Subject: Low-profile carrier for our rack storage

Hello,

We fit goods-to-person storage into existing factories. We need a driverless carrier that drives under a rack, lifts it on a rotating top plate and takes it to the picker. We build and maintain about 50 a year ourselves, so our technicians must reach the wearing parts with ordinary tools. It is a middle-priced product.

A loaded rack weighs up to 500 kg. Its centre of gravity lies up to 1 m above the floor and up to 100 mm off the middle. Racks are 1 m square, with a flat steel underside 340 mm above the floor and four corner legs, 900 mm clear between them both ways. Their feet must rise at least 20 mm off the floor, within 6 s.

Floor cells are 1.2 m square and racks stand close. The carrier must turn on the spot inside a cell while the rack keeps its heading, any number of times the same way. At the picker, the rack itself makes a quarter turn within 3 s. Codes mark the middle of every cell and of every rack's underside.

Laden speed is at least 0.9 m/s. The floor is dry sealed concrete, up to 10 mm out of flat under the carrier, at 5 to 40 °C. The empty carrier should weigh no more than 180 kg.

It runs eight hours a shift on 48 V, with top-ups at our docks. These have two spring contacts, 66 mm apart and 210 mm above the floor, with 10 mm tips that may land 12 mm off. They give 54.6 V and 30 A.

People walk among the racks. We need ISO 3691-4, a stop within 0.8 m of detecting someone ahead at full speed, and no hand trapped under a lowering plate.

We have a general machine, sheet-metal and welding shop. Outside firms do castings, forgings, mouldings, extrusions, gears, printing, coating and electronics.

Regards

## Design

## What the rack and the cell fix

The plate's top is at 306 mm when down. Its grip film lies on 10 mm spacers, at 316.5, so it passes 23.5 mm under the rack. A 70 mm stroke takes up that gap and raises the feet 46.5 mm on a level floor.

The body is 690 wide and 960 long, including a safety edge at the far end. Its corner faces are arcs about the centre, so it sweeps a radius of 542. Half a cell is 600, and the rack's leg corners are 636 away.

The parts add up to about 200 kg, so I size for 700 kg laden. The lift raises 500 kg of rack and 50 kg of its own, or 5.4 kN.

## Main choices

| Question | Taken | Alternative | Why it loses |
|---|---|---|---|
| Wheel contact | Two rockers and a castor beam | Drive wheels pressed down by springs | A laden start needs 803 N. At friction 0.4 the drive wheels need 2.0 kN on them, as much as the whole empty carrier weighs, so its castors would lift |
| | | Six wheels on a rigid frame | A 10 mm hollow unloads a drive wheel |
| Lift | Four screws round an open middle | One central screw | It blocks the view of both codes |
| | | Scissor | With arms at 10°, 5.4 kN needs a push of 5.4 / tan 10° = 31 kN |
| Rotation | Turntable on the lift | Lift on the turntable | The lift motor's cables would wind up or need a slip ring |

## Three supports on an uneven floor

Each rocker has a drive wheel at one end and a castor at the other. The far castors share a beam. The body therefore rests on three pivots and all six wheels touch. The 3° swing allows 15 mm between wheel and castor, which trails to within 287 mm of it, and 18 mm across the beam.

The rocker pins lie 170 mm ahead of the wheels. Further ahead, the body tips later but the wheels grip less. Here they carry 335/505 × 142/312 = 30% of the weight, or 2.07 kN. With 103 N of rolling drag (1.5%), a stop at 1.0 m/s² asks for friction of 597/2070 = 0.29 and a start for about 0.4. With the rack 100 mm aft, a start asks for about 0.5.

The ramp has two limits. Stopping within 0.8 m after 0.15 s of response needs 0.86 m/s². With the rack 100 mm forward, the body tips at an estimated 1.4 m/s² on a level floor. I take 1.0.

## Lifting round the cameras

Four Tr28 x 5 screws stand on a radius of 198. A 152-tooth ring gear joins them, so one motor keeps them level. Two cameras stand in the middle, back to back.

Evenly loaded, each screw carries 1.35 kN. A rack 100 mm off towards a corner adds 694 Nm over both axes, and a stop at the drivers' braking limit 500 kg × 1.29 m/s² × 0.79 m = 510 Nm. The worst screw then carries 1.35 kN + (0.694 + 0.510 kNm) / (4 × 0.14 m) = 3.5 kN, about 2 MPa on the bronze thread. The lead angle is 3.6°, so the screws hold without power. Four 25 mm posts take side loads and form the hard stops.

## One motor type for four axes

A 400 W servo gives 1.27 Nm at 3000 rpm. Its holding brake has 0.76 to 0.95 Nm, weak enough for the wheels. The turntable gets at least 0.76 × 150 = 114 Nm from it, and a rack 100 mm off asks for 500 kg × 1.29 m/s² × 0.1 m = 65 Nm in a stop. The lift's screws hold by themselves.

- **Travel, 30:1:** 34 Nm a wheel continuously, with the driver's limit at 51. A laden start needs 803 N × 0.1 m / 2 = 40 Nm for about a second. The reducer is rated at 120 Nm. Speed is 1.05 m/s.
- **Lift, 20:1 and screws:** 7.5 kN against 5.4, at 12.5 mm/s.
- **Turntable, 150:1:** 155 Nm. A 500 kg rack, 1 m square, with the plate has about 90 kg m². A quarter turn in 3 s needs 0.70 rad/s² × 90 = 63 Nm plus friction. The limit of 200 Nm loads the pinion with 1.35 kN, and the reducer's shaft takes 2 kN.

## People around it

A safety scanner watches the direction of travel. The far scanner is not safety-rated, so reverse is held to 0.15 m/s behind the safety edge. The edge is no wider than the body, which a rack overhangs by 155 mm a side, so reverse is locked unless a safety sensor finds the lift down.

A pressure-sensitive ring lies under the plate's rim and stops the lift. The deck's opening stays 25 mm or more from the carriage plate as it comes down, so that fingers are not sheared there. The turntable's motor passes its edge by only 4 mm, and that place is left to the ring. The ring feels only what the rim presses on it, so the motor needs a thin, smooth shield, so tall that no edge passes the deck's during the stroke.

## Pieces at 50 a year

Only the cover earns a forming tool. Nearly everything else is cut, bent, machined or printed.

| Pieces | Material | Process | What it asks of the shape |
|---|---|---|---|
| Base, side frames, ribs | S235 | Laser, MIG | Dowel holes reamed after welding |
| Walls, hatches, guards | DC01 | Laser, roll, bend | Constant thickness |
| Rockers, beam | S235, 20 mm | Laser, bore, weld | Drive pads faced after welding |
| Carriage | S235, 15 mm | Laser, mill | Seats skimmed 0.5 mm |
| Top plate, lift bed, motor mount | 6061-T6 | Laser or block, mill | Seats that a cutter reaches from above or below |
| Gear hub, wheel hubs | 6061-T6 | Turn | Round forms, jig-drilled |
| Deck, tray, far bracket | 5052-H32 | Laser, bend | Open bends |
| Pins, screws, posts | C45 | Turn, grind | Stepped diameters |
| Gears | 42CrMo4 | Hob | Free run-out for the hob |
| Nuts, bushes | Phosphor bronze | Turn | Flange and grease way |
| Cover | ABS, 3 mm | Vacuum form, rout | 3° draft |
| Grip spacers, index ring | ABS, 10 mm | Rout | Inner corners left at the cutter's 3 mm radius |
| Pinion guard | PA12 | Powder printing | No tool |
| Charging pads, carrier | Brass, acetal | Mill | Pads sit in insulating pockets |

Motors, reducers, bearings, castors, tyres, battery, scanners and most controls are bought. The I/O board is made to our drawing.

## Power and cables

The pack holds 48 V × 30 Ah = 1.44 kWh, or 180 W over eight hours. Controls take up to about 100 W, and rolling laden at full speed takes 108 W at the wheels. Dock charging has to cover busy shifts.

The harness runs in ducts above the wheels. Free loops follow the rockers and the carriage. Nothing on the plate needs a wire.

## Building and reaching it

The frame is welded and coated, then takes the rockers and beam. The lift is built on its own bed and set on two dowels. Cameras, carriage, slewing bearing, tray, far wall, deck and plate follow. The battery slides in from the near end before the near wall closes, and the cover goes on last.

With the carrier raised off the floor, a wheel is unbolted through its side hatch and drops out below. The battery comes out with plate and deck in place, but cover, near wall, scanner bracket and strap come off first. Greasing needs the plate off.

## Check

- **500 kg rack:** lift force met, 7.5 kN against 5.4. Tipping to be tested: holding brakes as strong as the motors, with 1.27 Nm, would alone stop it at an estimated 1.36 m/s², close to the 1.4 at which it tips. The brakes taken have 0.76 to 0.95 Nm, or 507 to 633 N at the wheels. With the 103 N of drag they stop it at 0.87 to 1.05 m/s², short of tipping. The weakest take 0.79 of the 0.8 m before their closing time is counted, so full speed has to drop to about 1.0 m/s. On a floor 10 mm lower at the rockers it tips 9.81 × 10/505 = 0.2 m/s² earlier, so the drivers' braking limit of 1.29 has to come below 1.2.
- **340 mm underside, 20 mm rise:** met on a level floor, with a gap of 23.5 mm. With one rocker 10 mm above the other wheels the plate tilts, and at a rack's corner it lies 5 + 500 × 10/450 + 670 × 5/505 = 23 mm low. The foot there still rises 70 − 23.5 − 23 = 23.5 mm, or 22.6 with the rack turned about 20° on the carrier. The give of tyres, screws and plate is still to be worked out; above 2.6 mm the stroke must grow. A 60 mm stroke without the spacers would leave it 60 − 33.5 − 23 = 3.5 mm.
- **Lift in 6 s:** met, 5.6 s.
- **Cell and legs:** met, 542 mm swept radius.
- **Heading kept, endless turning:** met. The turntable has no stop or wire, and keeps pace up to 3000/150 = 20 rpm.
- **Quarter turn in 3 s:** met by torque, 155 Nm against 63 plus friction.
- **Codes:** the view is open both ways; reading to be tested.
- **0.9 m/s:** met, 1.05, and still met at the lowered 1.0.
- **10 mm floor error:** not shown. In the worst twist, with the body tilted the other way, a rocker swings about 2.9° of its 3. The rest is under 0.2 mm at the buffers, less than their height varies, so the arms must be cut higher there. Grip at a start with the rack aft is to be tested; at friction 0.4 the wheels slip, so the starting ramp must come down to about 0.7 m/s².
- **180 kg:** missed, about 200. A question to the buyer: is that acceptable? A frame 20 kg lighter would cost more.
- **Eight hours:** to be tested with dock charging.
- **Dock:** met. A tip reaches 17 mm from a pad's middle, and the pad 21.
- **Stop in 0.8 m:** 0.71 by calculation, to be tested.
- **Trapped hands:** missed at the turntable's motor, which still lacks its shield; elsewhere to be tested. What has to be worked out is how a sheet about 1 mm thick and more than 72 mm tall is held in the 4 mm gap, beside a motor that has no threads there. The model doesn't have it.
- **ISO 3691-4, 5 to 40 °C:** to be tested, ISO 3691-4 once the motor has its shield.
- **Access:** met for wheels; slow for battery and grease.
- **Cost:** not costed.

Other weak spots:

- The lift has no hand crank. It needs one, or a dead carrier can't set its rack down.
- Neither scanner sees the sides, where a rack turning at the picker sweeps 707 mm from the axis. Side scanners or a fence there must be settled with the buyer.
- The gap under the raised plate has no skirt, and the index bars under the turning plate pass their sensor by 3 mm. A plastic ring fills the spaces round the bars flush, so that no edge shears a finger there; if a test finger is still caught while the plate turns, the gap needs a skirt.
- In the 3.5 kN case the opposite screw is unloaded and may rise half a millimetre before its lower bearing holds it.

I hold back the release of the model that follows for the motor's shield, the other changes named above, the finger test and the buyer's answers on the weight and the sides.

design.py (build123d, millimetres) builds the pieces and their assembly, and ends with product, the parts list, where each made piece names the folder of its shop programs. Its other words: bodies: what moves as one, the first standing still; joins: how the copies of a body hold; joints: a tree, each at 0 in the pose drawn; stops: copies that meet at the end of a range; couples: gears, screws, belts and cables; rolls: how it runs on the floor; cables: drawn only; order: each copy with the way it comes from, and how far; show: about six seconds of the product at work; along: threaded on before the wire is fixed; carries: the load of its use; yearly: how many are made in a year; spec: the ratings, loads, sizes and flows of such a product; drives: what moves each axis; tools: tool points with their payload. Part 1 of 4:

FILE: design.py
"""Low-profile shelf carrier (AGV): two wheel drives on rockers, a four-screw lift and a rotating top plate."""
import math

from build123d import *


# ---------------------------------------------------------------- standards
PITCH = {3: 0.5, 4: 0.7, 5: 0.8, 6: 1, 8: 1.25, 10: 1.5, 12: 1.75}
CLEAR = {3: 3.4, 4: 4.5, 5: 5.5, 6: 6.6, 8: 9, 10: 11}
HEAD_ROOM = {4: (8, 4), 6: (11, 7), 8: (15, 8)}  # counterbores for ISO 4762: diameter, depth
SUNK_D = {5: 11.2, 8: 17.92}  # heads of ISO 10642
CLINCH = {4: (5.4, 7.9), 5: (6.4, 8.7)}  # self-clinching nuts: hole, body
DOWEL_L, DOWEL_SEAT, DOWEL_SUNK = 20, 7.98, 10  # reamed under size for an 8 m6 dowel
DOWEL_SLOT_W, DOWEL_SLOT_L = 8.03, 2  # of two dowels the second only clocks: its slot lets their pitch stray 1 each way
LEAD_IN = 0.5
EDGE_BREAK = 0.3  # cut edges that a hand meets are broken so far, and drawn square
SIDES = (1, -1)  # right, left
STAND, HANG = (Align.CENTER, Align.CENTER, Align.MIN), (Align.CENTER, Align.CENTER, Align.MAX)
UP, DOWN, RIGHT, LEFT, FAR, NEAR = (0, 0, 1), (0, 0, -1), (1, 0, 0), (-1, 0, 0), (0, 1, 0), (0, -1, 0)
CENTRE = [(0, 0)]


def polar(r, angle):
    return r * math.cos(math.radians(angle)), r * math.sin(math.radians(angle))


def circle_of(n, r, start=0, about=(0, 0)):
    return [(about[0] + x, about[1] + y) for x, y in (polar(r, start + k * 360 / n) for k in range(n))]


def corners(x, y, about=(0, 0)):
    return [(about[0] + i * x, about[1] + j * y) for j in SIDES for i in SIDES]


def pair(x, y):
    return [(x, y), (-x, y)]


def mirrored(half):
    """A whole outline from its right half."""
    return [*half, *((-x, y) for x, y in reversed(half))]


def facing(point, way, turn=0):
    """A place with its z along way; where way is level, its y is up."""
    across = Vector(RIGHT) if way[2] else Vector(UP).cross(Vector(way))
    return Location(Plane(point, across, way)) * Rot(0, 0, turn)


def places_of(place, points, z=0):
    return [place * Pos(*p, z) for p in points]


def plan_of(places):
    return [(round(p.position.X, 3), round(p.position.Y, 3)) for p in places]


def on_corner(angle, z):
    """A place on the outside of a corner face."""
    return facing((*polar(WALL_R, angle), z), (*polar(1, angle), 0))


FLIP, ABOUT = Rot(180, 0, 0), Rot(0, 0, 180)

# ---------------------------------------------------------------- skin
WIDTH, LENGTH, SWING_R = 690, 910, 492  # the corner faces lie on the turning circle
GROUND_GAP = 22
COVER_LOW, COVER_TOP, COVER_T, COVER_DRAFT = 259, 287, 3, 3
COVER_EDGE_R, COVER_CORNER_R, COVER_OPENING = 8, 18, 662
WALL_INSET, WALL_T, WALL_TOP, WALL_BEND_R, WALL_FLAT = 5, 2, 268, 10, 4
WALL_X, WALL_Y, WALL_R = WIDTH / 2 - WALL_INSET, LENGTH / 2 - WALL_INSET, SWING_R - WALL_INSET
INNER_X = WALL_X - WALL_T
HATCH_Y, SEAM = 125, 0.5  # wheel hatches in the long sides
WALL_ROWS = (50, 246)  # screws in the long sides
WALL_SCREWS = [(y, z) for y in (140, 310) for z in WALL_ROWS]
HATCH_SCREWS = [p for z in WALL_ROWS for p in pair(110, z)]
DECK_SCREW, COVER_SCREW = (190, WALL_ROWS[1]), (270, WALL_ROWS[1])
SLOT_X, SLOT_TOP, LIP_T, LIP_W = 278, 84, 20, 22
LIP_X = SLOT_X - 2
LIP_SCREWS = [*pair(130, -WALL_Y + 10), *pair(178, -WALL_Y + 10), *pair(262, -398)]
ARCH_R, ARCH_Z, BACKING_T = 98, 51, 4
SIGHT_L, SIGHT_W, SIGHT_Z = 40, 11, 113  # the scanner's status lamps show through the arch panel
ARCH_SCREWS = [(x, ARCH_Z + z) for x, z in (polar(91, a) for a in (31, 49, 131, 149))]
PAD_W, PAD_H, PAD_T, PAD_R, PAD_PROUD, PAD_GAP = 42, 60, 13, 2, 2, 1.5
PAD_Z, PAD_X = 210, 33
PAD_SCREWS = [(0, 15), (0, -15)]
LUG_WINDOW, TERMINAL_L, TERMINAL_STUD = 14, 14, 6  # a brass post brings each pad out through the carrier to its cable lug
LUG_T, LUG_L, LUG_BARREL = 1, 15, 6.6  # DIN 46234 5-6
CARRIER_W, CARRIER_H, CARRIER_T, CARRIER_POCKET = 160, 76, 20, PAD_T - PAD_PROUD - WALL_T
CARRIER_SCREWS = corners(72, 26, (0, -4))
BEZEL_L, BEZEL_W, BEZEL_T, BEZELS, BEZEL_HOLES = 68, 20, 2, pair(137, 226), pair(17, 0)
SONARS = [(x + k * BEZEL_HOLES[0][0] * s, z) for k in (-1, 1) for s, (x, z) in zip(SIDES, BEZELS)]
STRIP_ANGLE, STRIP_W, STRIP_T, STRIP_Z, STRIP_H = 237.5, 48, 4, 186, 128
LOOP_D, LOOP_W, LOOP_OUT, LOOP_R, LOOP_PITCH, LOOPS = 5, 34, 24, 8, 26, 5
LOOP_ROWS = [(k - (LOOPS - 1) / 2) * LOOP_PITCH for k in range(LOOPS)]
RAIL_D, RAIL_L = 4, 112
STRIP_SCREWS = [(0, 1.5 * LOOP_PITCH), (0, -1.5 * LOOP_PITCH)]  # from inside
PANEL_Z, PANEL_HOLE, STOP_ANGLE = 232, 22.3, 33  # IEC 60947-5-1 holes in the far end; a stop button on each far corner
MAIN_SWITCH, RESET_BUTTON, RELEASE_SWITCH, SERVICE_SOCKET = (0, PANEL_Z), (-62, PANEL_Z), (62, PANEL_Z), (-130, PANEL_Z - 18)
SOUNDER_AT, SOUNDER_SCREWS = (135, 205), corners(28, 28)
FAR_SLOT_W, FAR_SLOT_H, FAR_SLOT_Z = 336, 24, 130  # the far scanner looks out above the castors, over 156 degrees
EDGE_Z, EDGE_H, EDGE_OUT, EDGE_ANGLE = 38, 28, 55, 37  # the safety edge stops the vehicle before an obstacle reaches any control
EDGE_SCREW_XS, EDGE_SCREW_ANGLE, EDGE_LEAD, EDGE_LEAD_D = (-160, -60, 60, 160), 31, (-40, EDGE_Z), 8
PLATE_D, PLATE_T, PLATE_TOP, PLATE_OPENING, PLATE_TURN, PLATE_EDGE = 648, 15, 306, 156, 5, 1
PLATE_LOW = PLATE_TOP - PLATE_T
PLATE_SCREWS, PLATE_DOWELS = circle_of(8, 147.5), circle_of(2, 147.5, 22.5)
LIFTING_EYES = pair(300, 0)  # M12, for DIN 580 eye bolts
CROSS_R, CROSS_T, CROSS_ARM, CROSS_IN, CROSS_OUT = 258, 0.5, 32, 108, 68
GRIP_SPACER_T, EYE_ROOM = 10, 24  # the spacers leave room to screw an eye bolt down onto the plate
QUARTERS = (0, 90, 180, 270)
BAR_L, BAR_W, BAR_T, BAR_SCREWS = 140, 20, 10, [*pair(45, 0), *pair(60, 0)]
BAR_PLACES = [Rot(0, 0, a) * Pos(0, -CROSS_R) for a in QUARTERS]
INDEX_RING_IN, INDEX_RING_OUT, BAR_PLAY = 240, 282, 0.5  # radii of the ring that fills the spaces round the bars
RING_D, RING_BORE, RING_T, RING_HOOD = 148, 88, 3, 36
WINDOW_T, WINDOW_LAP, WINDOW_SUNK, WINDOW_PLAY = 2, 4, 27, 0.6  # a pane in front of each camera
MAST_R = 62
MAST_POSTS = circle_of(4, MAST_R)

# ---------------------------------------------------------------- frame
BASE_T, BASE_OPENING = 8, 304  # the lift's bed closes the opening
BASE_TOP = GROUND_GAP + BASE_T
FRAME_T, FRAME_Y, FRAME_TOP = 5, 325, 266
FRAME_X = INNER_X - FRAME_T
RIB_T, RIB_H, RIB_Y, SHORT_RIB_L, SHORT_RIB_YS = 6, 45, 249, 370, (-209, 419)
BATTERY_STOP_L, BATTERY_STOP_Y = 300, -361  # the battery stands between the first short rib and this stop, which is as low as the lip
DECK_T, DECK_TOP, DECK_FLANGE, DECK_BEND_R = 2, 272, 36, 2
DECK_OUTLINE = mirrored([(100, -338), (290, -240), (WALL_X, -240), (WALL_X, 240), (290, 240), (240, 345)])
DECK_OPENING = [(178, -206), (208, -166), (246, -96), (246, -48), (300, -48), (300, 48), (246, 48), (246, 230), (60, 290), (-60, 290), (-60, 260), (-94, 206),
                (-178, 206), (-208, 166), (-246, 96), (-246, -96), (-208, -166), (-178, -206)]
# A sensing ring lies on the deck under the plate's rim, a little higher than the cover: the plate presses whatever reaches under it onto this ring first.
PINCH_R, PINCH_W, PINCH_H, PINCH_LAND, PINCH_LEAD_D = 323, 12, 16, 1, 6
PINCH_LEAD = polar(PINCH_R, 30)
# Four posts of two spacers each hold the deck's ends up, so that the ring switches before the sheet gives way
DECK_POSTS, DECK_SPACER_L = [*pair(138, -275), *pair(108, 282)], (DECK_TOP - DECK_T - BASE_TOP) // 2
ANGLE_W, ANGLE_T, ANGLE_LEG, ANGLE_DROP = 30, 3, 30, 48
DOUBLER_T, DOUBLER_Y, DOUBLER_INSET = 3, 292, 12
DOUBLER_LOW = COVER_TOP - COVER_T - DOUBLER_T
REST_L, REST_T, REST_LEG, REST_LOW = 340, 2, 22, 260
WALL_RIB_L, WALL_RIB_W, WALL_RIB_T, WALL_RIB_ZS = 360, 22, 4, (167, 152)  # near, far

# ---------------------------------------------------------------- running gear
WHEEL_D, WHEEL_W, WHEEL_X, BAND_BORE, BAND_D = 200, 50, 294, 170, 178
AXLE_Z, WHEEL_GAP = WHEEL_D / 2, 4  # the gap lies between the base and the hub's flange or the tyre
WHEEL_WEB, WHEEL_PILOT, PILOT_L, WHEEL_SCREWS = (-28, -16), 40, 5, circle_of(6, 28, 30)
RIM_D, RIM_BORE = BAND_BORE + 0.19, 150  # the tyre's steel band is pressed on against the hub's flange, and holds 1.6 kN m
# The body stands on a triangle: the line of the rockers' pins, 170 from the lift's axis, and two slanted sides to the beam's pin, 136 from it.
# Under a 500 kg shelf with its centre 1 m up and 100 off the axis it pitches at 1.39 m/s2 (2.4 if centred) and heels at 1.06; the drives' limits keep under both.
# The pins lie as near the wheels as the braking limit of 1.29 m/s2 allows; the holding brakes alone give 0.87 to 1.05. The wheels carry 30% laden, 24% with the shelf aft, and 35% empty.
ROCKER_X, PIVOT_Y, PIVOT_Z, SWING = 225, -170, 110, 3
BEAM_Y, BEAM_CASTER_X, ROCKER_CASTER_Y = 335, 170, -312
ARM_T, PIN_D, PIN_PRESS, COLLAR_D, JOURNAL_D = 20, 25, 0.045, 32, 20
PIN_SHOULDER, PIN_REACH = 14, 38  # from an arm's middle to its seats; a rocker's outer seat stands out into the wheel's track
SEAT_T, SEAT_R, SEAT_FOOT, SEAT_FOOT_T, SEAT_SCREW = 20, 24, 88, 12, 35
BEARING_D, BEARING_W, BEARING_OUTER_W, BEARING_BALL, BEARING_LIP = 35, 16, 12, 29, 30  # GE20, ISO 12240-1: made to rock, aligns itself
BEARING_SEAT, JOURNAL_SEAT, END_PLAY = BEARING_D + 0.02, JOURNAL_D + 0.01, 0.1  # H7 and k5: only the inner ring is tight
SEAT_DEPTH = (BEARING_W + BEARING_OUTER_W) / 2 + END_PLAY
BASE_DOWEL_DEPTH = 13  # in the seats and the lift's bed
BUFFER_D, BUFFER_H, BUFFER_AT, BUFFER_AHEAD, BUFFER_STUD = 25, 40, 68, 56, 8
HEEL, TOE = (round(BASE_TOP + BUFFER_H - PIVOT_Z + (at + BUFFER_D / 2) * math.tan(math.radians(SWING)), 1) for at in (BUFFER_AT, BUFFER_AHEAD))
CASTER_H, CASTER_D, CASTER_TRAIL, CASTER_PLATE, CASTER_SCREWS, CASTER_WELL = 105, 75, 25, (100, 80, 5), corners(40, 30), 148
CASTER_PAD_T, DRIVE_PAD_T = 10, 11  # the drive pad is faced from 12 after welding
REDUCER_W, REDUCER_H, REDUCER_NECK = 76, 104, 100
REDUCER_SCREWS, REDUCER_DOWELS = corners(27, 36), pair(27, 0)
CASTER_SEAT, DRIVE_SEAT = CASTER_H + CASTER_PAD_T - PIVOT_Z, AXLE_Z + REDUCER_H / 2 + DRIVE_PAD_T - PIVOT_Z
WHEEL_ARM, CASTER_ARM = -PIVOT_Y, PIVOT_Y - ROCKER_CASTER_Y
ROCKER_OUTLINE = [(-CASTER_ARM - 33, CASTER_SEAT), (54 - CASTER_ARM, CASTER_SEAT), (69 - CASTER_ARM, TOE), (85, HEEL), (WHEEL_ARM - 56, DRIVE_SEAT), (WHEEL_ARM + 45, DRIVE_SEAT),
                  (WHEEL_ARM + 45, 69), (WHEEL_ARM + 15, 85), (WHEEL_ARM - 82, 85), (36, 28), (12 - CASTER_ARM, 36), (-CASTER_ARM - 33, 20)]
BEAM_OUTLINE = mirrored([(88, HEEL), (108, CASTER_SEAT), (212, CASTER_SEAT), (212, 20), (120, 36)])
GUARD_W, GUARD_T, GUARD_X = 60, 1.5, 297
GUARD_LINE = mirrored([(134, GUARD_T / 2), (110, GUARD_T / 2), (110, 122), (48, 184)])
GUARD_SCREWS, GUARD_NOTCH = corners(8, 124, (4, 0)), (-12, 122)  # the feet are cut back beside a rocker's outer seat
MOTOR_SIZE, MOTOR_L, MOTOR_PILOT, MOTOR_SHAFT, MOTOR_SCREWS = 60, 140, 50, 14, circle_of(4, 35, 45)  # 60 mm servo flange
MOTOR_TORQUE, MOTOR_PEAK, MOTOR_RPM = 1.27, 3.8, 3000
TRAVEL_RATIO, LIFT_RATIO, TURN_RATIO, HYPOID_PEAK = 30, 10, 25, 80

# ---------------------------------------------------------------- lift
STROKE, OVERRUN = 70, 2
BED_T = 20
BED_TOP = BASE_TOP + BED_T
BED_OUTLINE = mirrored([(150, -196), (188, -160), (190, -58), (182, -56), (182, 56), (190, 58), (188, 160), (110, 236)])
BED_SCREWS = [*pair(80, -170), *pair(165, -25), *pair(165, 25), (105, 205), (-85, 158)]
BED_DOWELS = [(110, -180), (-90, 215)]
LIFT_MODULE, RING_TEETH, GEAR_TEETH, LIFT_TEETH, BACKLASH = 2, 152, 46, 23, 0.08
POST_ANGLES = [45 + a for a in QUARTERS]
LIFT_POSTS = [polar(LIFT_MODULE * (RING_TEETH + GEAR_TEETH) / 2, a) for a in POST_ANGLES]
LIFT_PINION_ANGLE = 75
LIFT_PINION_AT = polar(LIFT_MODULE * (RING_TEETH + LIFT_TEETH) / 2, LIFT_PINION_ANGLE)
THRUST_D, THRUST_W, THRUST_RECESS = 35, 10, 3  # 51104
GEAR_LOW = BED_TOP - THRUST_RECESS + THRUST_W
GEAR_H, GEAR_BOSS, GEAR_BOSS_D = 21, 3, 34
RING_BEARING_BORE, RING_BEARING_D, RING_BEARING_W = 140, 175, 18  # 61828 C3
RING_BEARING_SEAT = RING_BEARING_D - 0.05  # N7
HUB_SEAT = RING_BEARING_BORE - 0.05  # f6: the standing inner ring slides on, and the aluminium hub has room to grow
RING_GEAR_JACKS = circle_of(4, 102, 15)  # M6, to hold it for machining and to draw it off
RING_GEAR_T, RING_GEAR_LIP, RING_GEAR_HOLES, RING_GEAR_HOLE = 20, 166, circle_of(12, 119), 32
HUB_FLANGE, HUB_D, HUB_PILOT, HUB_BORE, HUB_SCREWS, CLAMP_T = 8, 150, 110, 96, circle_of(4, MAST_R, 45), 4
HUB_TOP = BED_TOP + HUB_FLANGE + RING_BEARING_W
HUB_NECK, HUB_WINDOW = 108, HUB_BORE + 2 * WINDOW_LAP  # the hub's neck holds the floor window up to the lens
SCREW_D, LEAD, THREAD_DEPTH, THREAD_PLAY = 28, 5, 2.75, 0.2  # Tr28 x 5, ISO 2904
FOOT_BORE, FOOT_D, FOOT_W, FOOT_RING, FOOT_FLOAT = 17, 40, 12, 24.4, 0.5  # 6203; its outer ring floats, so that the thrust bearing takes the load
FOOT_LOW = BASE_TOP + FOOT_FLOAT
SCREW_LOW, SCREW_TOP, THREAD_FROM, RELIEF_W = FOOT_LOW + 0.2, 286, 160, 10
KEY_W, KEY_L, KEY_SUNK, KEY_Z = 6, 18, 3.5, GEAR_LOW + GEAR_H / 2  # DIN 6885 A
CARRIAGE_T, CARRIAGE_BORE, FLANGE_Z = 15, 180, 237
SKIM, SKIM_MARGIN = 0.5, 2  # the seats of the nuts, the bushes and the slewing ring are milled flat in the rolled plate
CARRIAGE_LOW = FLANGE_Z - SKIM
CARRIAGE_TOP = CARRIAGE_LOW + CARRIAGE_T
SLEW_LOW = CARRIAGE_TOP - SKIM
CARRIAGE_OUTLINE = mirrored([(160, -178), (182, -150), (210, -92), (210, 92), (182, 150), (160, 178), (78, 178), (42, 234)])
FLANGE_D, FLANGE_T, FLANGE_PILOT, FLANGE_SPIGOT, SLEEVE_D, FLANGE_SCREWS = 64, 10, 36, 10, 40, circle_of(4, 26, 45)
NUT_DROP, NUT_THREAD, NUT_CONE = 70, 45, 3.5  # both ends of the thread are countersunk past its root, so that it runs out blunt
# Levelling: each nut is run onto its screw to one height, its nipple outward, and the gear drops into the nearest tooth (0.11 of height a tooth).
# Slots in the carriage let the nut turn the rest, 0.08 of height each way, until its flange bears.
NUT_SLOT = 5
NIPPLE_THREAD, NIPPLE_TAP, NIPPLE_BODY, NIPPLE_OUT, NIPPLE_UP = 5.5, 8, 9, 8.5, 14  # DIN 71412 C, M6 x 1 taper, turned until its head points up
NIPPLE_R, COUPLER_ROOM = FLANGE_D / 2 + NIPPLE_OUT, 20  # each stands in a notch of the carriage, where a 15 coupler comes straight down on it
GUIDES = corners(172, 76)
GUIDE_D, GUIDE_PLAY, GUIDE_FOOT_D, GUIDE_TOP, BUSH_L = 25, 0.08, 32, 280, 53
BUSH_LOW = GUIDE_TOP - STROKE - OVERRUN - BUSH_L
CAP_D, CAP_T, END_D, END_T = 30, 6, 23, 4
HYPOID_H, HYPOID_HALF, HYPOID_OFFSET, HYPOID_NECK, HYPOID_PILOT = 64, 38, 35, 62, 45
HYPOID_SHAFT, HYPOID_OUT, HYPOID_KEY, HYPOID_SCREWS = 20, 47, 6, circle_of(4, 35, 45)
MOUNT_H, MOUNT_T, MOUNT_W, MOUNT_Y, MOUNT_LEG = 54, 12, 90, (-36, 62), 34
MOUNT_SCREWS, MOUNT_DOWELS = pair(32, 48), pair(12, 48)
PINION_HUB, PINION_HUB_D, LIFT_PINION_FACE, TURN_PINION_FACE = 12, 36, 22, 23
FLAG_LOW, FLAG_TAB, FLAG_LAP = 132, 16, 1  # at each end of the stroke the tab's leading edge has just passed a sensor's axis
SENSOR_Y, SENSOR_ZS, SENSOR_HOLE = -176, (FLAG_LOW + FLAG_LAP, FLAG_LOW + FLAG_TAB + STROKE - FLAG_LAP), 12.5
STAND_W, STAND_T, STAND_SCREWS = 30, 3, [(-16, 0), (-34, 0)]
FLAG_AT, FLAG_T, FLAG_SCREWS = (22, -152), 2, [(14, 0), (30, 0)]

# ---------------------------------------------------------------- turntable
TURN_MODULE, SLEW_TEETH, TURN_TEETH = 2.5, 132, 22
TURN_PINION_AT = (0, TURN_MODULE * (SLEW_TEETH + TURN_TEETH) / 2)
TURN_SKEW = -7  # the gearmotor is swung in about its pinion, so that it rises inside the sensing ring
SLEW_BORE, SLEW_RACE, SLEW_RING_H, SLEW_STEP = 200, 262, 35, 5
SLEW_SCREWS, SLEW_DOWELS = circle_of(8, 114, 22.5), pair(114, 0)
SLEW_DOWEL_SUNK, CARRIAGE_DOWEL_DEPTH = 12, 10  # both rings get their dowels on the press, before the bearing is fitted
HOOD_GAP, HOOD_T, HOOD_H, HOOD_FOOT, HOOD_SCREWS = 3, 4, 37, 6, pair(47, 190)
INDEX_T, INDEX_SCREWS = 3, [(196, 12), (196, -12)]

# ---------------------------------------------------------------- electrics
MAST_L, CAMERA_PLATE_T, CAMERA_SCREWS = 100, 4, pair(34, 0)
CAMERA_Z = HUB_TOP + CLAMP_T + MAST_L
LENS_D, LENS_GLASS, LENS_OUT = 28, 22, 68
BAFFLE_T, BAFFLE_FITTED = 3, 2  # black foam seals the lens's rim to the floor window, so that the ring light's mirror image cannot reach the lens
FLOOR_WINDOW_Z = CAMERA_Z - LENS_OUT - BAFFLE_FITTED - WINDOW_T
BATTERY_SIZE, BATTERY_Y = (250, 144, 190), -285
STRAP_W, STRAP_T, STRAP_PLAY, STRAP_SCREWS = 30, 2, 1.5, pair(142, 0)
STRAP_Y = BATTERY_Y - BATTERY_SIZE[1] / 2 + STRAP_W / 2  # its screws lie in front of the deck
FOAM_L, FOAM_T, FOAM_FITTED = 220, 6, 4
SCANNER_SIZE, SCANNER_BACK, SCANNER_SCREWS = 50, -390, corners(20, 8, (0, 105))
SCANNER_HEAD_Z = BASE_TOP + LIP_T + 3
SAFETY_SCANNER_SIZE, SAFETY_SCANNER_H, SAFETY_SCANNER_Y, SAFETY_SCANNER_SCREWS = 80, 86, -403, corners(30, 15, (0, -15))
SAFETY_SCANNER_PLACE = Pos(0, SAFETY_SCANNER_Y, SCANNER_HEAD_Z + SAFETY_SCANNER_H)
SHIELD_T, SHIELD_FOOT, SHIELD_ROOF, SHIELD_SCREWS = 3, 30, 52, pair(100, SCANNER_BACK - 18)
SHIELD_H = SCANNER_HEAD_Z + SAFETY_SCANNER_H + SHIELD_T - BASE_TOP
SHIELD_OUTLINE = mirrored([(240, 0), (240, LIP_T + 1), (286, LIP_T + 1), (286, 66), (100, 66), (70, 96), (70, SHIELD_H)])
FAR_SCANNER_Z = 199  # the far scanner stands head up, turned over about half this height
FAR_SHIELD_FOOT, FAR_SHIELD_SCREWS = 24, pair(32, -SCANNER_BACK + 14)
FAR_SHIELD_OUTLINE = mirrored([(45, 0), (45, 66), (100, 72), (200, 84), (200, 116)])
FAR_SCANNER_SCREWS = [(x, FAR_SCANNER_Z - z) for x, z in SCANNER_SCREWS]
DRIVER_Y, DRIVER_ZS, DRIVER_SCREWS = 215, (100, 190), pair(70, 0)
UNIT_Z, UNIT_YS, UNIT_SCREWS = 185, (-195, -262), [(0, 40), (0, -40)]
TRAY_W, TRAY_YS, TRAY_T, TRAY_FLANGE, TRAY_POST_L = 470, (288, 420), 3, 25, 140
TRAY_TOP, TRAY_Y = BASE_TOP + TRAY_POST_L + TRAY_T, sum(TRAY_YS) / 2
TRAY_POSTS = [*pair(80, 306), *pair(80, 402)]
TRAY_EARS, FUSE_EARS = [(0, 46), (0, -46)], [(0, 28), (0, -28)]
TRAY_UNITS = {"Computer": (-174, TRAY_EARS), "Safety controller": (112, TRAY_EARS), "Main contactor": (162, TRAY_EARS), "Power block": (211, TRAY_EARS),
              "Control fuse": (-74, FUSE_EARS), "Control block": (-100, TRAY_EARS), "Precharge relay": (75, FUSE_EARS)}
FRAME_UNITS = {"Converter": (-1, 0), "Fuse holder": (-1, 1), "Charge contactor": (1, 1), "Charge fuse": (1, 0)}  # side, row
CHOPPER_PLACE = Pos(279, 324, BASE_TOP)  # the steel base takes its heat
CHOPPER_BOLTS = plan_of(places_of(CHOPPER_PLACE, UNIT_SCREWS))
TIE_HOLE, TRAY_TIES = 4, [x + dx for x in (154, 186) for dx in (-6, 6)]
DUCT_L, DUCT_T, DUCT_X, DUCT_ZS, DUCT_SCREWS = 270, 1.5, 260.5, (210, 230, 248), pair(118, 219)  # foot, floor, lip
BOARD_SIZE, BOARD_T, BOARD_AT, BOARD_SCREWS, BOARD_LIFT = (120, 84), 1.6, (0, 346), corners(55, 37), 8

# ---------------------------------------------------------------- places that several pieces share
PIVOTS = [*(facing((s * ROCKER_X, PIVOT_Y, PIVOT_Z), RIGHT) for s in SIDES), facing((0, BEAM_Y, PIVOT_Z), NEAR)]
PIN_PLACES = [p * Rot(0, a, 0) for p, a in zip(PIVOTS, (0, 180, 0))]  # their collars lie along +z
SEATS = [p * Rot(0, a, 0) * Pos(0, 0, -reach - SEAT_T) for p, outer in zip(PIN_PLACES, (PIN_REACH, PIN_REACH, PIN_SHOULDER)) for a, reach in ((0, PIN_SHOULDER), (180, outer))]
BASE_DOWELS = plan_of(s * Pos(0, 0, SEAT_T / 2) for s in SEATS) + BED_DOWELS
SEAT_BOLTS = [s * Pos(x, BASE_TOP + SEAT_FOOT_T - PIVOT_Z, SEAT_T / 2) * Rot(-90, 0, 0) for s in SEATS for x in (SEAT_SCREW, -SEAT_SCREW)]
BUFFERS = plan_of(p * Pos(x, 0) for p, ahead in zip(PIVOTS, (BUFFER_AHEAD, BUFFER_AHEAD, BUFFER_AT)) for x in (BUFFER_AT, -ahead))
CASTERS = [*pair(ROCKER_X, ROCKER_CASTER_Y), *pair(BEAM_CASTER_X, BEAM_Y)]
GUARDS = [Rot(0, 0, a) * Pos(GUARD_X, 0, BASE_TOP) for a in (0, 180)]
GUARD_BOLTS = [p for place in GUARDS for p in plan_of(places_of(place, GUARD_SCREWS))]
STRAP_BOLTS = [(x, STRAP_Y + y) for x, y in STRAP_SCREWS]
MOUNT_BOLTS, MOUNT_PINS = (plan_of(places_of(Pos(*LIFT_PINION_AT), p)) for p in (MOUNT_SCREWS, MOUNT_DOWELS))
STAND_BOLTS = [(x, SENSOR_Y + y) for x, y in STAND_SCREWS]
FLAG_BOLTS = plan_of(places_of(Pos(*FLAG_AT), FLAG_SCREWS))
NUT_PLACES = [Pos(*p, FLANGE_Z) * Rot(0, 0, a) for p, a in zip(LIFT_POSTS, POST_ANGLES)]
BUSH_PLACES = [Pos(x, y, FLANGE_Z) * Rot(0, 0, 180 * (x < 0)) for x, y in GUIDES]
NOTCHES = [Pos(0, 0, -FLANGE_Z) * p * Pos(NIPPLE_R + COUPLER_ROOM / 2, 0) for p in NUT_PLACES + BUSH_PLACES]
NUT_BOLTS, BUSH_BOLTS = ([p for place in places for p in plan_of(places_of(place, FLANGE_SCREWS))] for places in (NUT_PLACES, BUSH_PLACES))
NUT_SLOTS = {a: [p for c in LIFT_POSTS for p in circle_of(2, math.hypot(*FLANGE_SCREWS[0]), a + 90, c)] for a in (0, 90)}  # by the way that they lie
TURN_REDUCER = Pos(*TURN_PINION_AT, CARRIAGE_LOW) * Rot(0, 0, TURN_SKEW)
TURN_BOLTS = plan_of(places_of(TURN_REDUCER, HYPOID_SCREWS))
BAR_BOLTS = [p for b in BAR_PLACES for p in plan_of(places_of(b, BAR_SCREWS))]
BASE_TAPS = {8: BED_SCREWS + plan_of(SEAT_BOLTS) + TRAY_POSTS + BUFFERS, 6: STRAP_BOLTS + SHIELD_SCREWS + FAR_SHIELD_SCREWS, 5: GUARD_BOLTS + DECK_POSTS,
             4: LIP_SCREWS + CHOPPER_BOLTS}
FRAME_TAPS = {5: [(s * y, z) for s in SIDES for y, z in WALL_SCREWS] + HATCH_SCREWS,
              4: [(DRIVER_Y + y, z) for z in DRIVER_ZS for y, _ in DRIVER_SCREWS] + [(y, UNIT_Z + z) for y in UNIT_YS for _, z in UNIT_SCREWS] + DUCT_SCREWS}
TRAY_NUTS = [(x, TRAY_Y + y) for x, ears in TRAY_UNITS.values() for _, y in ears]
TRAY_TAPS = {3: plan_of(places_of(Pos(*BOARD_AT), BOARD_SCREWS))}


# ================================================================ features
def drill(face, points, d, depth):
    """Holes into a face whose z points out of the metal."""
    with Locations(face), Locations(*points):
        Cylinder(d / 2, depth, align=HANG, mode=Mode.SUBTRACT)


def tap(face, points, m, depth):
    """Blind threads, drilled three pitches deeper."""
    drill(face, points, m, depth)
    drill(face, points, round(m - PITCH[m], 1), depth + 3 * PITCH[m])


def counterbore(face, points, m, depth):
    drill(face, points, CLEAR[m], depth)
    drill(face, points, *HEAD_ROOM[m])


def lead_in(face, points, d, size=LEAD_IN):
    with Locations(face), Locations(*points):
        Cone(d / 2, d / 2 + size, size, align=HANG, mode=Mode.SUBTRACT)


def countersink(face, points, m, depth):
    drill(face, points, CLEAR[m], depth)
    lead_in(face, points, CLEAR[m], (SUNK_D[m] - CLEAR[m]) / 2)


def dowel_seat(face, points, depth):
    """Blind, so that the dowel cannot work out; drilled a little deeper than it is reamed."""
    drill(face, points, DOWEL_SEAT, depth)
    drill(face, points, 7.8, depth + 0.6)


def dowel_line(points):
    """The angle of the line from one dowel to the other."""
    (x0, y0), (x1, y1) = points
    return math.degrees(math.atan2(y1 - y0, x1 - x0))


def hole_and_slot(points, depth, z=0):
    """From z upward: a hole for the first dowel, and for the second a slot that points at it."""
    with BuildSketch(Plane.XY.offset(z)) as sketch:
        with Locations(points[0]):
            Circle(4)
        with Locations(points[1]):
            SlotCenterToCenter(DOWEL_SLOT_L, DOWEL_SLOT_W, rotation=dowel_line(points))
    extrude(sketch.sketch, depth, mode=Mode.SUBTRACT)


def top(z):
    return Pos(0, 0, z)


def under(z):
    """A face that looks down; its y runs the other way."""
    return Pos(0, 0, z) * FLIP


def turned_over(points):
    return [(x, -y) for x, y in points]


def outline(points, r):
    with BuildSketch() as sketch:
        with BuildLine():
            FilletPolyline(*points, radius=r, close=True)
        make_face()
    face = sketch.face()
    return face if face.normal_at().Z > 0 else -face


def body_plan(inset):
    """The eight-sided plan: a rectangle whose corners are cut by the turning circle."""
    with BuildSketch() as sketch:
        Circle(SWING_R - inset)
        Rectangle(WIDTH - 2 * inset, LENGTH - 2 * inset, mode=Mode.INTERSECT)
    return sketch.sketch


def eased(profile):
    """A closed (diameter, z) profile, outside going up, with every outer corner chamfered."""
    points, out = [Vector(d / 2, z) for d, z in profile], []
    for a, b, c in zip(points[-1:] + points, points, points[1:] + points[:1]):
        u, v = (b - a).normalized(), (c - b).normalized()
        out += [b - u * LEAD_IN, b + v * LEAD_IN] if u.cross(v).Z > 0.9 and b.X else [b]
    return [(round(2 * p.X, 3), round(p.Y, 3)) for p in out]


def section(profile):
    """Half of a round piece, to be revolved about z."""
    with BuildSketch(Plane.XZ) as sketch:
        Polygon(*[(d / 2, z) for d, z in profile], align=None)
    return sketch.sketch


def fold_line(points, t, r):
    """The middle line of a sheet that is bent at these corners with inside radius r."""
    with BuildLine() as line:
        FilletPolyline(*points, radius=r + t / 2)
    return line.wire()


def sheet_section(line, t, plane):
    with BuildSketch(plane) as sketch:
        trace(line, line_width=t)
    return sketch.sketch


def teeth(module, count):
    """An involute spur gear of 20 degrees, with a tooth on +x."""
    pitch_r, pressure = module * count / 2, math.radians(20)
    base_r, root_r, tip_r = pitch_r * math.cos(pressure), pitch_r - 1.25 * module, pitch_r + module
    form_r = max(base_r, pitch_r - 0.9 * module)

    def half(r):
        a = math.acos(base_r / r)
        return math.degrees((math.pi * module / 2 - BACKLASH) / (2 * pitch_r) + math.tan(pressure) - pressure - math.tan(a) + a)

    step, edges = 360 / count, []
    foot = min(half(form_r) + math.degrees(0.38 * module / root_r), 0.47 * step)
    flank = [(root_r, foot), (0.7 * root_r + 0.3 * form_r, 0.7 * half(form_r) + 0.3 * foot),
             *((r, half(r)) for r in (form_r, (form_r + tip_r) / 2, tip_r))]
    for k in range(count):
        rise, fall = ([polar(r, k * step + s * a) for r, a in flank] for s in (-1, 1))
        edges += [Edge.make_three_point_arc(*p) for p in (rise[:3], rise[2:], (rise[4], polar(tip_r, k * step), fall[4]), fall[:1:-1], fall[2::-1])]
        edges.append(Edge.make_line(fall[0], polar(root_r, (k + 1) * step - foot)))
    return Face(Wire(edges))


def meshing(direction, phase, count, other):
    """The angle of a gear of other teeth that lies in that direction from a gear at phase."""
    return direction + 180 + 180 / other + (direction - phase) * count / other


def keyway(bore, width, depth, length):
    Box(bore / 2 + depth, width, length, align=(Align.MIN, Align.CENTER, Align.MIN), mode=Mode.SUBTRACT)


# ================================================================ skin
def cover_body(inset, drop=0):
    """The cover's outer form, or with an inset the room inside it."""
    with BuildPart() as body:
        for z in (COVER_LOW - drop, COVER_TOP - inset):
            lean = inset + (z - COVER_LOW) * math.tan(math.radians(COVER_DRAFT))
            with BuildSketch(Plane.XY.offset(z)) as level:
                add(body_plan(lean))
                fillet(level.vertices(), COVER_CORNER_R - lean)
        loft(ruled=True)
        fillet(body.edges().group_by(Axis.Z)[-1], COVER_EDGE_R - inset)
    return body.part


def make_cover():
    with BuildPart() as part:
        add(cover_body(0))
        add(cover_body(COVER_T, drop=1), mode=Mode.SUBTRACT)
        drill(top(COVER_TOP), CENTRE, COVER_OPENING, 2 * COVER_T)
    return part.part


def wall_line():
    """The middle line of an end wall: side, bend, rolled corner, bend, end face, and the same again."""
    r, big = WALL_BEND_R + WALL_T / 2, WALL_R - WALL_T / 2

    def corner(reach):
        """Where the roll ends, the bend begins, its middle and its end, toward a face that lies reach from the centre."""
        a = math.atan2(WALL_FLAT, big - r) + math.acos((reach - WALL_T / 2 - r) / math.hypot(WALL_FLAT, big - r))
        out, back = Vector(math.cos(a), math.sin(a)), Vector(math.sin(a), -math.cos(a))
        centre = out * (big - r) + back * WALL_FLAT
        return [out * big, centre + out * r, centre + Vector(math.cos(a / 2), math.sin(a / 2)) * r, centre + Vector(r, 0)]

    side, end = [(p.X, -p.Y) for p in corner(WALL_X)], [(p.Y, -p.X) for p in corner(WALL_Y)]
    with BuildLine() as line:
        Line((side[3][0], -HATCH_Y), side[3])
        ThreePointArc(side[3], side[2], side[1])
        Line(side[1], side[0])
        RadiusArc(side[0], end[0], big)
        Line(end[0], end[1])
        ThreePointArc(end[1], end[2], end[3])
        mirror(about=Plane.YZ)
        Line(end[3], (-end[3][0], end[3][1]))
    return line.wire()


END_FACE = facing((0, -WALL_Y, 0), NEAR)
STRIP_PLACE = on_corner(STRIP_ANGLE, STRIP_Z)
STOP_PLACES = [on_corner(270 + s * STOP_ANGLE, PANEL_Z) for s in SIDES]
EDGE_SCREW_PLACES = [*places_of(END_FACE, [(x, EDGE_Z) for x in EDGE_SCREW_XS]), *(on_corner(270 + s * EDGE_SCREW_ANGLE, EDGE_Z) for s in SIDES)]
SLOT_ANGLE = math.degrees(math.asin(SLOT_X / WALL_R))


def fan(angle, z):
    """A sector toward the end face, whose sides are square to the corner faces."""
    with BuildSketch(Plane.XY.offset(z)) as sketch:
        Polygon((0, 0), polar(2 * WALL_R, 270 - angle), polar(2 * WALL_R, 270 + angle), align=None)
    return sketch.sketch


def wall_blank():
    with BuildPart() as part:
        extrude(sheet_section(wall_line(), WALL_T, Plane.XY.offset(GROUND_GAP)), WALL_TOP - GROUND_GAP, dir=UP)
        for s in SIDES:
            drill(facing((s * WALL_X, 0, 0), (s, 0, 0)), [(-s * y, z) for y, z in (*WALL_SCREWS, DECK_SCREW, COVER_SCREW)], CLEAR[5], WALL_T)
    return part.part


def make_near_wall():
    with BuildPart() as part:
        add(wall_blank())
        extrude(fan(SLOT_ANGLE, 0), SLOT_TOP, mode=Mode.SUBTRACT)  # scanner slot
        with BuildSketch(Plane(END_FACE)):
            with Locations((0, ARCH_Z)):
                Circle(ARCH_R + SEAM)
            with Locations(*pair(PAD_X, PAD_Z)):
                RectangleRounded(PAD_W + 2 * PAD_GAP, PAD_H + 2 * PAD_GAP, PAD_R + PAD_GAP)
        extrude(amount=-WALL_T, mode=Mode.SUBTRACT)
        drill(END_FACE * Pos(0, PAD_Z), CARRIER_SCREWS, CLEAR[4], WALL_T)
        drill(END_FACE, SONARS, SENSOR_HOLE, WALL_T)
        drill(STRIP_PLACE * top(1), STRIP_SCREWS, CLEAR[4], WALL_T + 2)
    return part.part


SOUND_HOLES = CENTRE + circle_of(8, 17)


def make_far_wall():
    with BuildPart() as part:
        add(wall_blank())
        with BuildSketch(Plane(END_FACE)), Locations((0, FAR_SLOT_Z)):
            RectangleRounded(FAR_SLOT_W, FAR_SLOT_H, 4)
        extrude(amount=-WALL_T, mode=Mode.SUBTRACT)
        drill(END_FACE, [MAIN_SWITCH, RESET_BUTTON, RELEASE_SWITCH, SERVICE_SOCKET], PANEL_HOLE, WALL_T)
        for places, d in ((STOP_PLACES, PANEL_HOLE), (EDGE_SCREW_PLACES, CLEAR[4])):
            for place in places:
                drill(place * top(1), CENTRE, d, WALL_T + 2)
        drill(END_FACE, [EDGE_LEAD], EDGE_LEAD_D + 0.5, WALL_T)
        drill(END_FACE * Pos(*SOUNDER_AT), SOUND_HOLES, 8, WALL_T)
        drill(END_FACE * Pos(*SOUNDER_AT), SOUNDER_SCREWS, CLEAR[4], WALL_T)
    return part.part


def make_sonar_bezel():
    with BuildPart() as part:
        with BuildSketch():
            SlotOverall(BEZEL_L, BEZEL_W)
        extrude(amount=BEZEL_T)
        drill(top(BEZEL_T), BEZEL_HOLES, SENSOR_HOLE, BEZEL_T)
    return part.part


def make_hatch():
    with BuildPart() as part:
        with BuildSketch(), Locations((0, (WALL_TOP + GROUND_GAP) / 2)):
            RectangleRounded(2 * (HATCH_Y - SEAM), WALL_TOP - GROUND_GAP, 2)
        extrude(amount=WALL_T)
        drill(top(WALL_T), HATCH_SCREWS, CLEAR[5], WALL_T)
    return part.part


def arch(outer, inner, low):
    with BuildSketch() as sketch:
        with Locations((0, ARCH_Z)):
            Circle(outer)
            if inner:
                Circle(inner, mode=Mode.SUBTRACT)
        with Locations((0, low)):
            Rectangle(2 * outer, outer, align=(Align.CENTER, Align.MIN), mode=Mode.INTERSECT)
    return sketch.sketch


def make_arch_panel():
    with BuildPart() as part:
        extrude(arch(ARCH_R, 0, SLOT_TOP), WALL_T)
        with BuildSketch(), Locations((0, SIGHT_Z)):
            SlotOverall(SIGHT_L, SIGHT_W)
        extrude(amount=WALL_T, mode=Mode.SUBTRACT)
        drill(top(WALL_T), ARCH_SCREWS, CLEAR[4], WALL_T)
    return part.part


def make_arch_backing():  # spot-welded behind the wall
    with BuildPart() as part:
        extrude(arch(ARCH_R + 17, ARCH_R - 16, SLOT_TOP + 2), BACKING_T)
        drill(top(BACKING_T), ARCH_SCREWS, 4, BACKING_T)
    return part.part


def slot_band():
    """The part of the plan that the lip and the base's tongue take up."""
    with BuildSketch() as sketch:
        add(body_plan(WALL_INSET))
        with Locations((0, -LENGTH / 2)):
            Rectangle(2 * LIP_X, LENGTH / 2, mode=Mode.INTERSECT)
    return sketch.sketch


def make_lip():
    with BuildPart() as part:
        with BuildSketch() as plan:
            add(slot_band())
            add(body_plan(WALL_INSET + LIP_W), mode=Mode.SUBTRACT)
            fillet(plan.vertices().filter_by_position(Axis.X, -LIP_X + 1, LIP_X - 1), WALL_BEND_R + WALL_T)
        extrude(amount=LIP_T)
        counterbore(top(LIP_T), LIP_SCREWS, 4, LIP_T)
    return part.part


PAD_THREAD = 8.5


def make_charging_pad():
    with BuildPart() as part:
        with BuildSketch():
            RectangleRounded(PAD_W, PAD_H, PAD_R)
        extrude(amount=PAD_T)
        tap(under(0), PAD_SCREWS + CENTRE, 5, PAD_THREAD)
    return part.part


CARRIER_PAD_HOLES = [(x, y) for x in (PAD_X, -PAD_X) for _, y in PAD_SCREWS]
POCKET_PLAY, POCKET_R, CARRIER_THREAD = 0.2, 2.1, 12


def make_pad_carrier():
    with BuildPart() as part:
        with BuildSketch():
            RectangleRounded(CARRIER_W, CARRIER_H, 4)
        extrude(amount=CARRIER_T)
        with BuildSketch(Plane.XY.offset(CARRIER_T)), Locations(*pair(PAD_X, 0)):
            RectangleRounded(PAD_W + POCKET_PLAY, PAD_H + POCKET_PLAY, POCKET_R)
        extrude(amount=-CARRIER_POCKET, mode=Mode.SUBTRACT)
        drill(top(CARRIER_T), CARRIER_PAD_HOLES, CLEAR[5], CARRIER_T)
        drill(top(CARRIER_T), pair(PAD_X, 0), LUG_WINDOW, CARRIER_T)
        tap(top(CARRIER_T), CARRIER_SCREWS, 4, CARRIER_THREAD)
    return part.part


def strip_line():
    r = WALL_R + STRIP_T / 2
    rise = math.sqrt(r ** 2 - STRIP_W ** 2 / 4) - WALL_R
    with BuildLine() as line:
        ThreePointArc((-STRIP_W / 2, rise), (0, STRIP_T / 2), (STRIP_W / 2, rise))
    return line.wire()


LOOP_HOLES = [p for z in LOOP_ROWS for p in pair(LOOP_W / 2, z)]


def make_loop_strip():
    with BuildPart() as part:
        extrude(sheet_section(strip_line(), STRIP_T, Plane.XZ), STRIP_H / 2, both=True)
        drill(top(STRIP_T + 1), LOOP_HOLES, LOOP_D + 0.4, STRIP_T + 2)
        drill(top(STRIP_T + 1), STRIP_SCREWS, 4, STRIP_T + 2)
    return part.part


def make_loop():
    with BuildPart() as part:
        with BuildLine(Plane.XZ):
            FilletPolyline(*mirrored([(LOOP_W / 2, 0), (LOOP_W / 2, LOOP_OUT)]), radius=LOOP_R)
        with BuildSketch(), Locations((LOOP_W / 2, 0)):
            Circle(LOOP_D / 2)
        sweep()
    return part.part


RAIL_X = (LOOP_W + LOOP_D + RAIL_D) / 2
RAIL_AT = (RAIL_X, -RAIL_L / 2, math.sqrt((WALL_R + STRIP_T + RAIL_D / 2) ** 2 - RAIL_X ** 2) - WALL_R)


def make_loop_rail():
    """Lies on the strip along the loops' right feet."""
    with BuildPart() as part:
        Cylinder(RAIL_D / 2, RAIL_L, align=STAND)
    return part.part


PLATE_DOWEL_DEPTH, EYE_CHAMFER = 9, 2


def make_top_plate():
    with BuildPart() as part:
        with BuildSketch():
            Circle(PLATE_D / 2)
            Circle(PLATE_OPENING / 2, mode=Mode.SUBTRACT)
        extrude(amount=PLATE_T)
        chamfer(part.edges().group_by(Axis.Z)[-1], PLATE_EDGE)
        counterbore(top(PLATE_T), PLATE_SCREWS, 8, PLATE_T)
        countersink(top(PLATE_T), BAR_BOLTS, 5, PLATE_T)
        drill(top(PLATE_T), LIFTING_EYES, 12, PLATE_T)
        lead_in(top(PLATE_T), LIFTING_EYES, 12, EYE_CHAMFER)
        hole_and_slot(PLATE_DOWELS, PLATE_DOWEL_DEPTH)
    return part.part


def grip_piece(thickness):
    with BuildPart() as part:
        with BuildSketch():
            for a in (45, 135):
                with Locations(polar((CROSS_IN - CROSS_OUT) / 2, a)):
                    Rectangle(CROSS_IN + CROSS_OUT, CROSS_ARM, rotation=a)
            SlotOverall(146, 38)
            RectangleRounded(100, 58, 14)
            with Locations(*BAR_SCREWS):
                Circle(6, mode=Mode.SUBTRACT)
            with Locations((0, CROSS_R - LIFTING_EYES[0][0])):
                Circle(EYE_ROOM, mode=Mode.SUBTRACT)
        extrude(amount=thickness)
    return part.part


def make_grip_cross():
    return grip_piece(CROSS_T)


def make_grip_spacer():
    return grip_piece(GRIP_SPACER_T)


def make_index_ring():
    """Lies flush round the index bars, so that no edge passes their sensor."""
    with BuildPart() as part:
        with BuildSketch():
            Circle(INDEX_RING_OUT)
            Circle(INDEX_RING_IN, mode=Mode.SUBTRACT)
            for a in QUARTERS:
                with Locations(polar(CROSS_R, a)):
                    RectangleRounded(BAR_L + 2 * BAR_PLAY, BAR_W + 2 * BAR_PLAY, 3, rotation=a + 90, mode=Mode.SUBTRACT)
        extrude(amount=BAR_T)
    return part.part


def make_index_bar():
    with BuildPart() as part:
        with BuildSketch():
            RectangleRounded(BAR_L, BAR_W, 3)
        extrude(amount=BAR_T)
        drill(top(BAR_T), BAR_SCREWS, 5, BAR_T)
    return part.part


RING_LEDGE = RING_BORE - 2 * WINDOW_LAP
RING_PROFILE = eased([(RING_LEDGE, -RING_HOOD), (RING_BORE + 8, -RING_HOOD), (RING_BORE + 8, 0), (RING_D, 0), (RING_D, RING_T), (RING_BORE, RING_T),
                      (RING_BORE, -WINDOW_SUNK), (RING_LEDGE, -WINDOW_SUNK)])


def pane(bore):
    with BuildPart() as part:
        Cylinder(bore / 2 - WINDOW_PLAY, WINDOW_T, align=STAND)
    return part.part


def make_shelf_window():  # on the centre ring's ledge
    return pane(RING_BORE)


def make_floor_window():  # in the gear hub's neck
    return pane(HUB_WINDOW)


def make_centre_ring():
    with BuildPart() as part:
        revolve(section(RING_PROFILE), Axis.Z)
        drill(top(RING_T), MAST_POSTS, CLEAR[5], RING_T)
    return part.part

# ================================================================ frame
def make_base():
    with BuildPart() as part:
        with BuildSketch() as plan:
            add(body_plan(WALL_INSET + WALL_T + SEAM))
            fillet(plan.vertices(), WALL_BEND_R)
            with BuildSketch() as tongue:
                add(slot_band())
                fillet(tongue.vertices().filter_by_position(Axis.X, -LIP_X + 1, LIP_X - 1), WALL_BEND_R + WALL_T)
            with Locations(*CASTERS):
                Circle(CASTER_WELL / 2, mode=Mode.SUBTRACT)
            with Locations(*pair(WHEEL_X + 20, 0)):  # an unbolted wheel drops out here
                RectangleRounded(2 * (20 - WHEEL_WEB[0] + WHEEL_GAP), WHEEL_D + 2 * WHEEL_GAP, 8, mode=Mode.SUBTRACT)
            with Locations((0, BATTERY_Y)):
                RectangleRounded(200, 110, 20, mode=Mode.SUBTRACT)
        extrude(amount=BASE_T)
        drill(top(BASE_T), CENTRE, BASE_OPENING, BASE_T)
        drill(top(BASE_T), LIFT_POSTS, FOOT_D - 8, BASE_T)
        drill(top(BASE_T), GUIDES, CAP_D + 3, BASE_T)
        drill(top(BASE_T), MOUNT_BOLTS, 18, BASE_T)
        drill(top(BASE_T), BASE_DOWELS, DOWEL_SEAT, BASE_T)
        for m, points in BASE_TAPS.items():
            drill(top(BASE_T), points, m, BASE_T)
    return part.part


def make_side_frame():
    with BuildPart() as part:
        with BuildSketch():
            with Locations((0, (BASE_TOP + FRAME_TOP) / 2)):
                Rectangle(2 * FRAME_Y, FRAME_TOP - BASE_TOP)
            with Locations((0, 143)):
                RectangleRounded(200, 166, 15, mode=Mode.SUBTRACT)
            with Locations((-222, 100)):
                RectangleRounded(160, 64, 15, mode=Mode.SUBTRACT)
        extrude(amount=FRAME_T)
        drill(top(FRAME_T), [*pair(*DECK_SCREW), *pair(*COVER_SCREW)], CLEAR[5], FRAME_T)
        for m, points in FRAME_TAPS.items():
            drill(top(FRAME_T), points, m, FRAME_T)
    return part.part


def rib(length):
    with BuildPart() as part:
        with BuildSketch():
            Polygon(*mirrored([(length / 2, 0), (length / 2, RIB_H / 2), (length / 2 - 45, RIB_H / 2), (length / 2 - 70, RIB_H)]), align=None)
        extrude(amount=RIB_T)
    return part.part


def make_cross_rib():
    return rib(2 * FRAME_X)


def make_short_rib():
    return rib(SHORT_RIB_L)


def make_battery_stop():
    with BuildPart() as part:
        with BuildSketch():
            Polygon(*mirrored([(BATTERY_STOP_L / 2, 0), (BATTERY_STOP_L / 2, LIP_T / 2), (BATTERY_STOP_L / 2 - 20, LIP_T)]), align=None)
        extrude(amount=RIB_T)
    return part.part


def deck_line():
    return fold_line(mirrored([(FRAME_X - DECK_T / 2, DECK_TOP - DECK_FLANGE), (FRAME_X - DECK_T / 2, DECK_TOP - DECK_T / 2)]), DECK_T, DECK_BEND_R)


def make_deck():
    """Closes the body under the plate, and carries the sensing ring."""
    with BuildPart() as part:
        extrude(sheet_section(deck_line(), DECK_T, Plane.XZ), LENGTH / 2, both=True)
        with BuildSketch():
            Polygon(*DECK_OUTLINE, align=None)
        extrude(amount=DECK_TOP, mode=Mode.INTERSECT)
        with BuildSketch():
            add(outline(DECK_OPENING, 8))
            Circle(PINCH_R - PINCH_W / 2 - PINCH_LAND, mode=Mode.INTERSECT)
        extrude(amount=DECK_TOP, mode=Mode.SUBTRACT)
        drill(top(DECK_TOP), [PINCH_LEAD], PINCH_LEAD_D + 0.5, DECK_T)
        drill(top(DECK_TOP), DECK_POSTS, CLEAR[5], DECK_T)
        for s in SIDES:
            drill(facing((s * FRAME_X, 0, 0), (s, 0, 0)), pair(*DECK_SCREW), CLINCH[5][0], DECK_T)
        with BuildSketch(Plane.YZ), Locations(*[(y, DECK_TOP - DECK_FLANGE) for y, z in FRAME_TAPS[5] if z == DECK_SCREW[1]]):
            SlotCenterToCenter(20, 8, rotation=90)  # the deck lifts off past the tips of the wall's screws
        extrude(amount=WALL_X, both=True, mode=Mode.SUBTRACT)
    return part.part


def make_cover_doubler():
    """Bonded under each end of the cover."""
    with BuildPart() as part:
        with BuildSketch() as plan:
            add(body_plan(DOUBLER_INSET))
            with Locations((0, DOUBLER_Y)):
                Rectangle(WIDTH, LENGTH, align=(Align.CENTER, Align.MIN), mode=Mode.INTERSECT)
            Circle(COVER_OPENING / 2 + 6, mode=Mode.SUBTRACT)
            fillet(plan.vertices(), 8)
        extrude(amount=DOUBLER_T)
    return part.part


def rest_line():
    y, z = WALL_Y - WALL_T - REST_T / 2, DOUBLER_LOW - REST_T / 2
    return fold_line([(y, REST_LOW), (y, z), (y - REST_LEG, z)], REST_T, REST_T)


def make_cover_rest():
    """Welded inside the top of an end wall, which it stiffens; the cover lies on it."""
    with BuildPart() as part:
        extrude(sheet_section(rest_line(), REST_T, Plane.YZ), REST_L / 2, both=True)
    return part.part


def make_wall_rib():
    """Welded on edge behind an end wall, under the pads or the controls; with the cover rest above them it takes their push."""
    with BuildPart() as part:
        with BuildSketch():
            Polygon(*mirrored([(WALL_RIB_L / 2, 0), (WALL_RIB_L / 2, 8), (WALL_RIB_L / 2 - 60, WALL_RIB_W)]), align=None)
        extrude(amount=WALL_RIB_T)
    return part.part


def angle_line():
    return fold_line([(-ANGLE_T / 2, -ANGLE_DROP), (-ANGLE_T / 2, -ANGLE_T / 2), (-ANGLE_LEG, -ANGLE_T / 2)], ANGLE_T, ANGLE_T + 1)


def make_cover_angle():
    with BuildPart() as part:
        extrude(sheet_section(angle_line(), ANGLE_T, Plane.XZ), ANGLE_W / 2, both=True)
        drill(facing((0, 0, COVER_SCREW[1] - COVER_TOP + COVER_T), RIGHT), CENTRE, CLINCH[5][0], ANGLE_T)
    return part.part


# ================================================================ running gear
def pivoted_arm(points):
    with BuildPart() as part:
        extrude(outline(points, 4), ARM_T)
        drill(top(ARM_T), CENTRE, PIN_D, ARM_T)
        for face in (top(ARM_T), under(0)):
            lead_in(face, CENTRE, PIN_D)
    return part.part


def make_rocker_arm():
    return pivoted_arm(ROCKER_OUTLINE)


def make_caster_beam():
    return pivoted_arm(BEAM_OUTLINE)


def make_caster_pad():
    with BuildPart() as part:
        with BuildSketch():
            RectangleRounded(*CASTER_PLATE[:2], 8)
        extrude(amount=CASTER_PAD_T)
        drill(top(CASTER_PAD_T), CASTER_SCREWS, 8, CASTER_PAD_T)
    return part.part


def make_drive_pad():
    with BuildPart() as part:
        with BuildSketch():
            RectangleRounded(REDUCER_W + 2, REDUCER_H, 8)
        extrude(amount=DRIVE_PAD_T)
        drill(top(DRIVE_PAD_T), REDUCER_SCREWS, CLEAR[10], DRIVE_PAD_T)
        drill(top(DRIVE_PAD_T), REDUCER_DOWELS, DOWEL_SEAT, DRIVE_PAD_T)
    return part.part
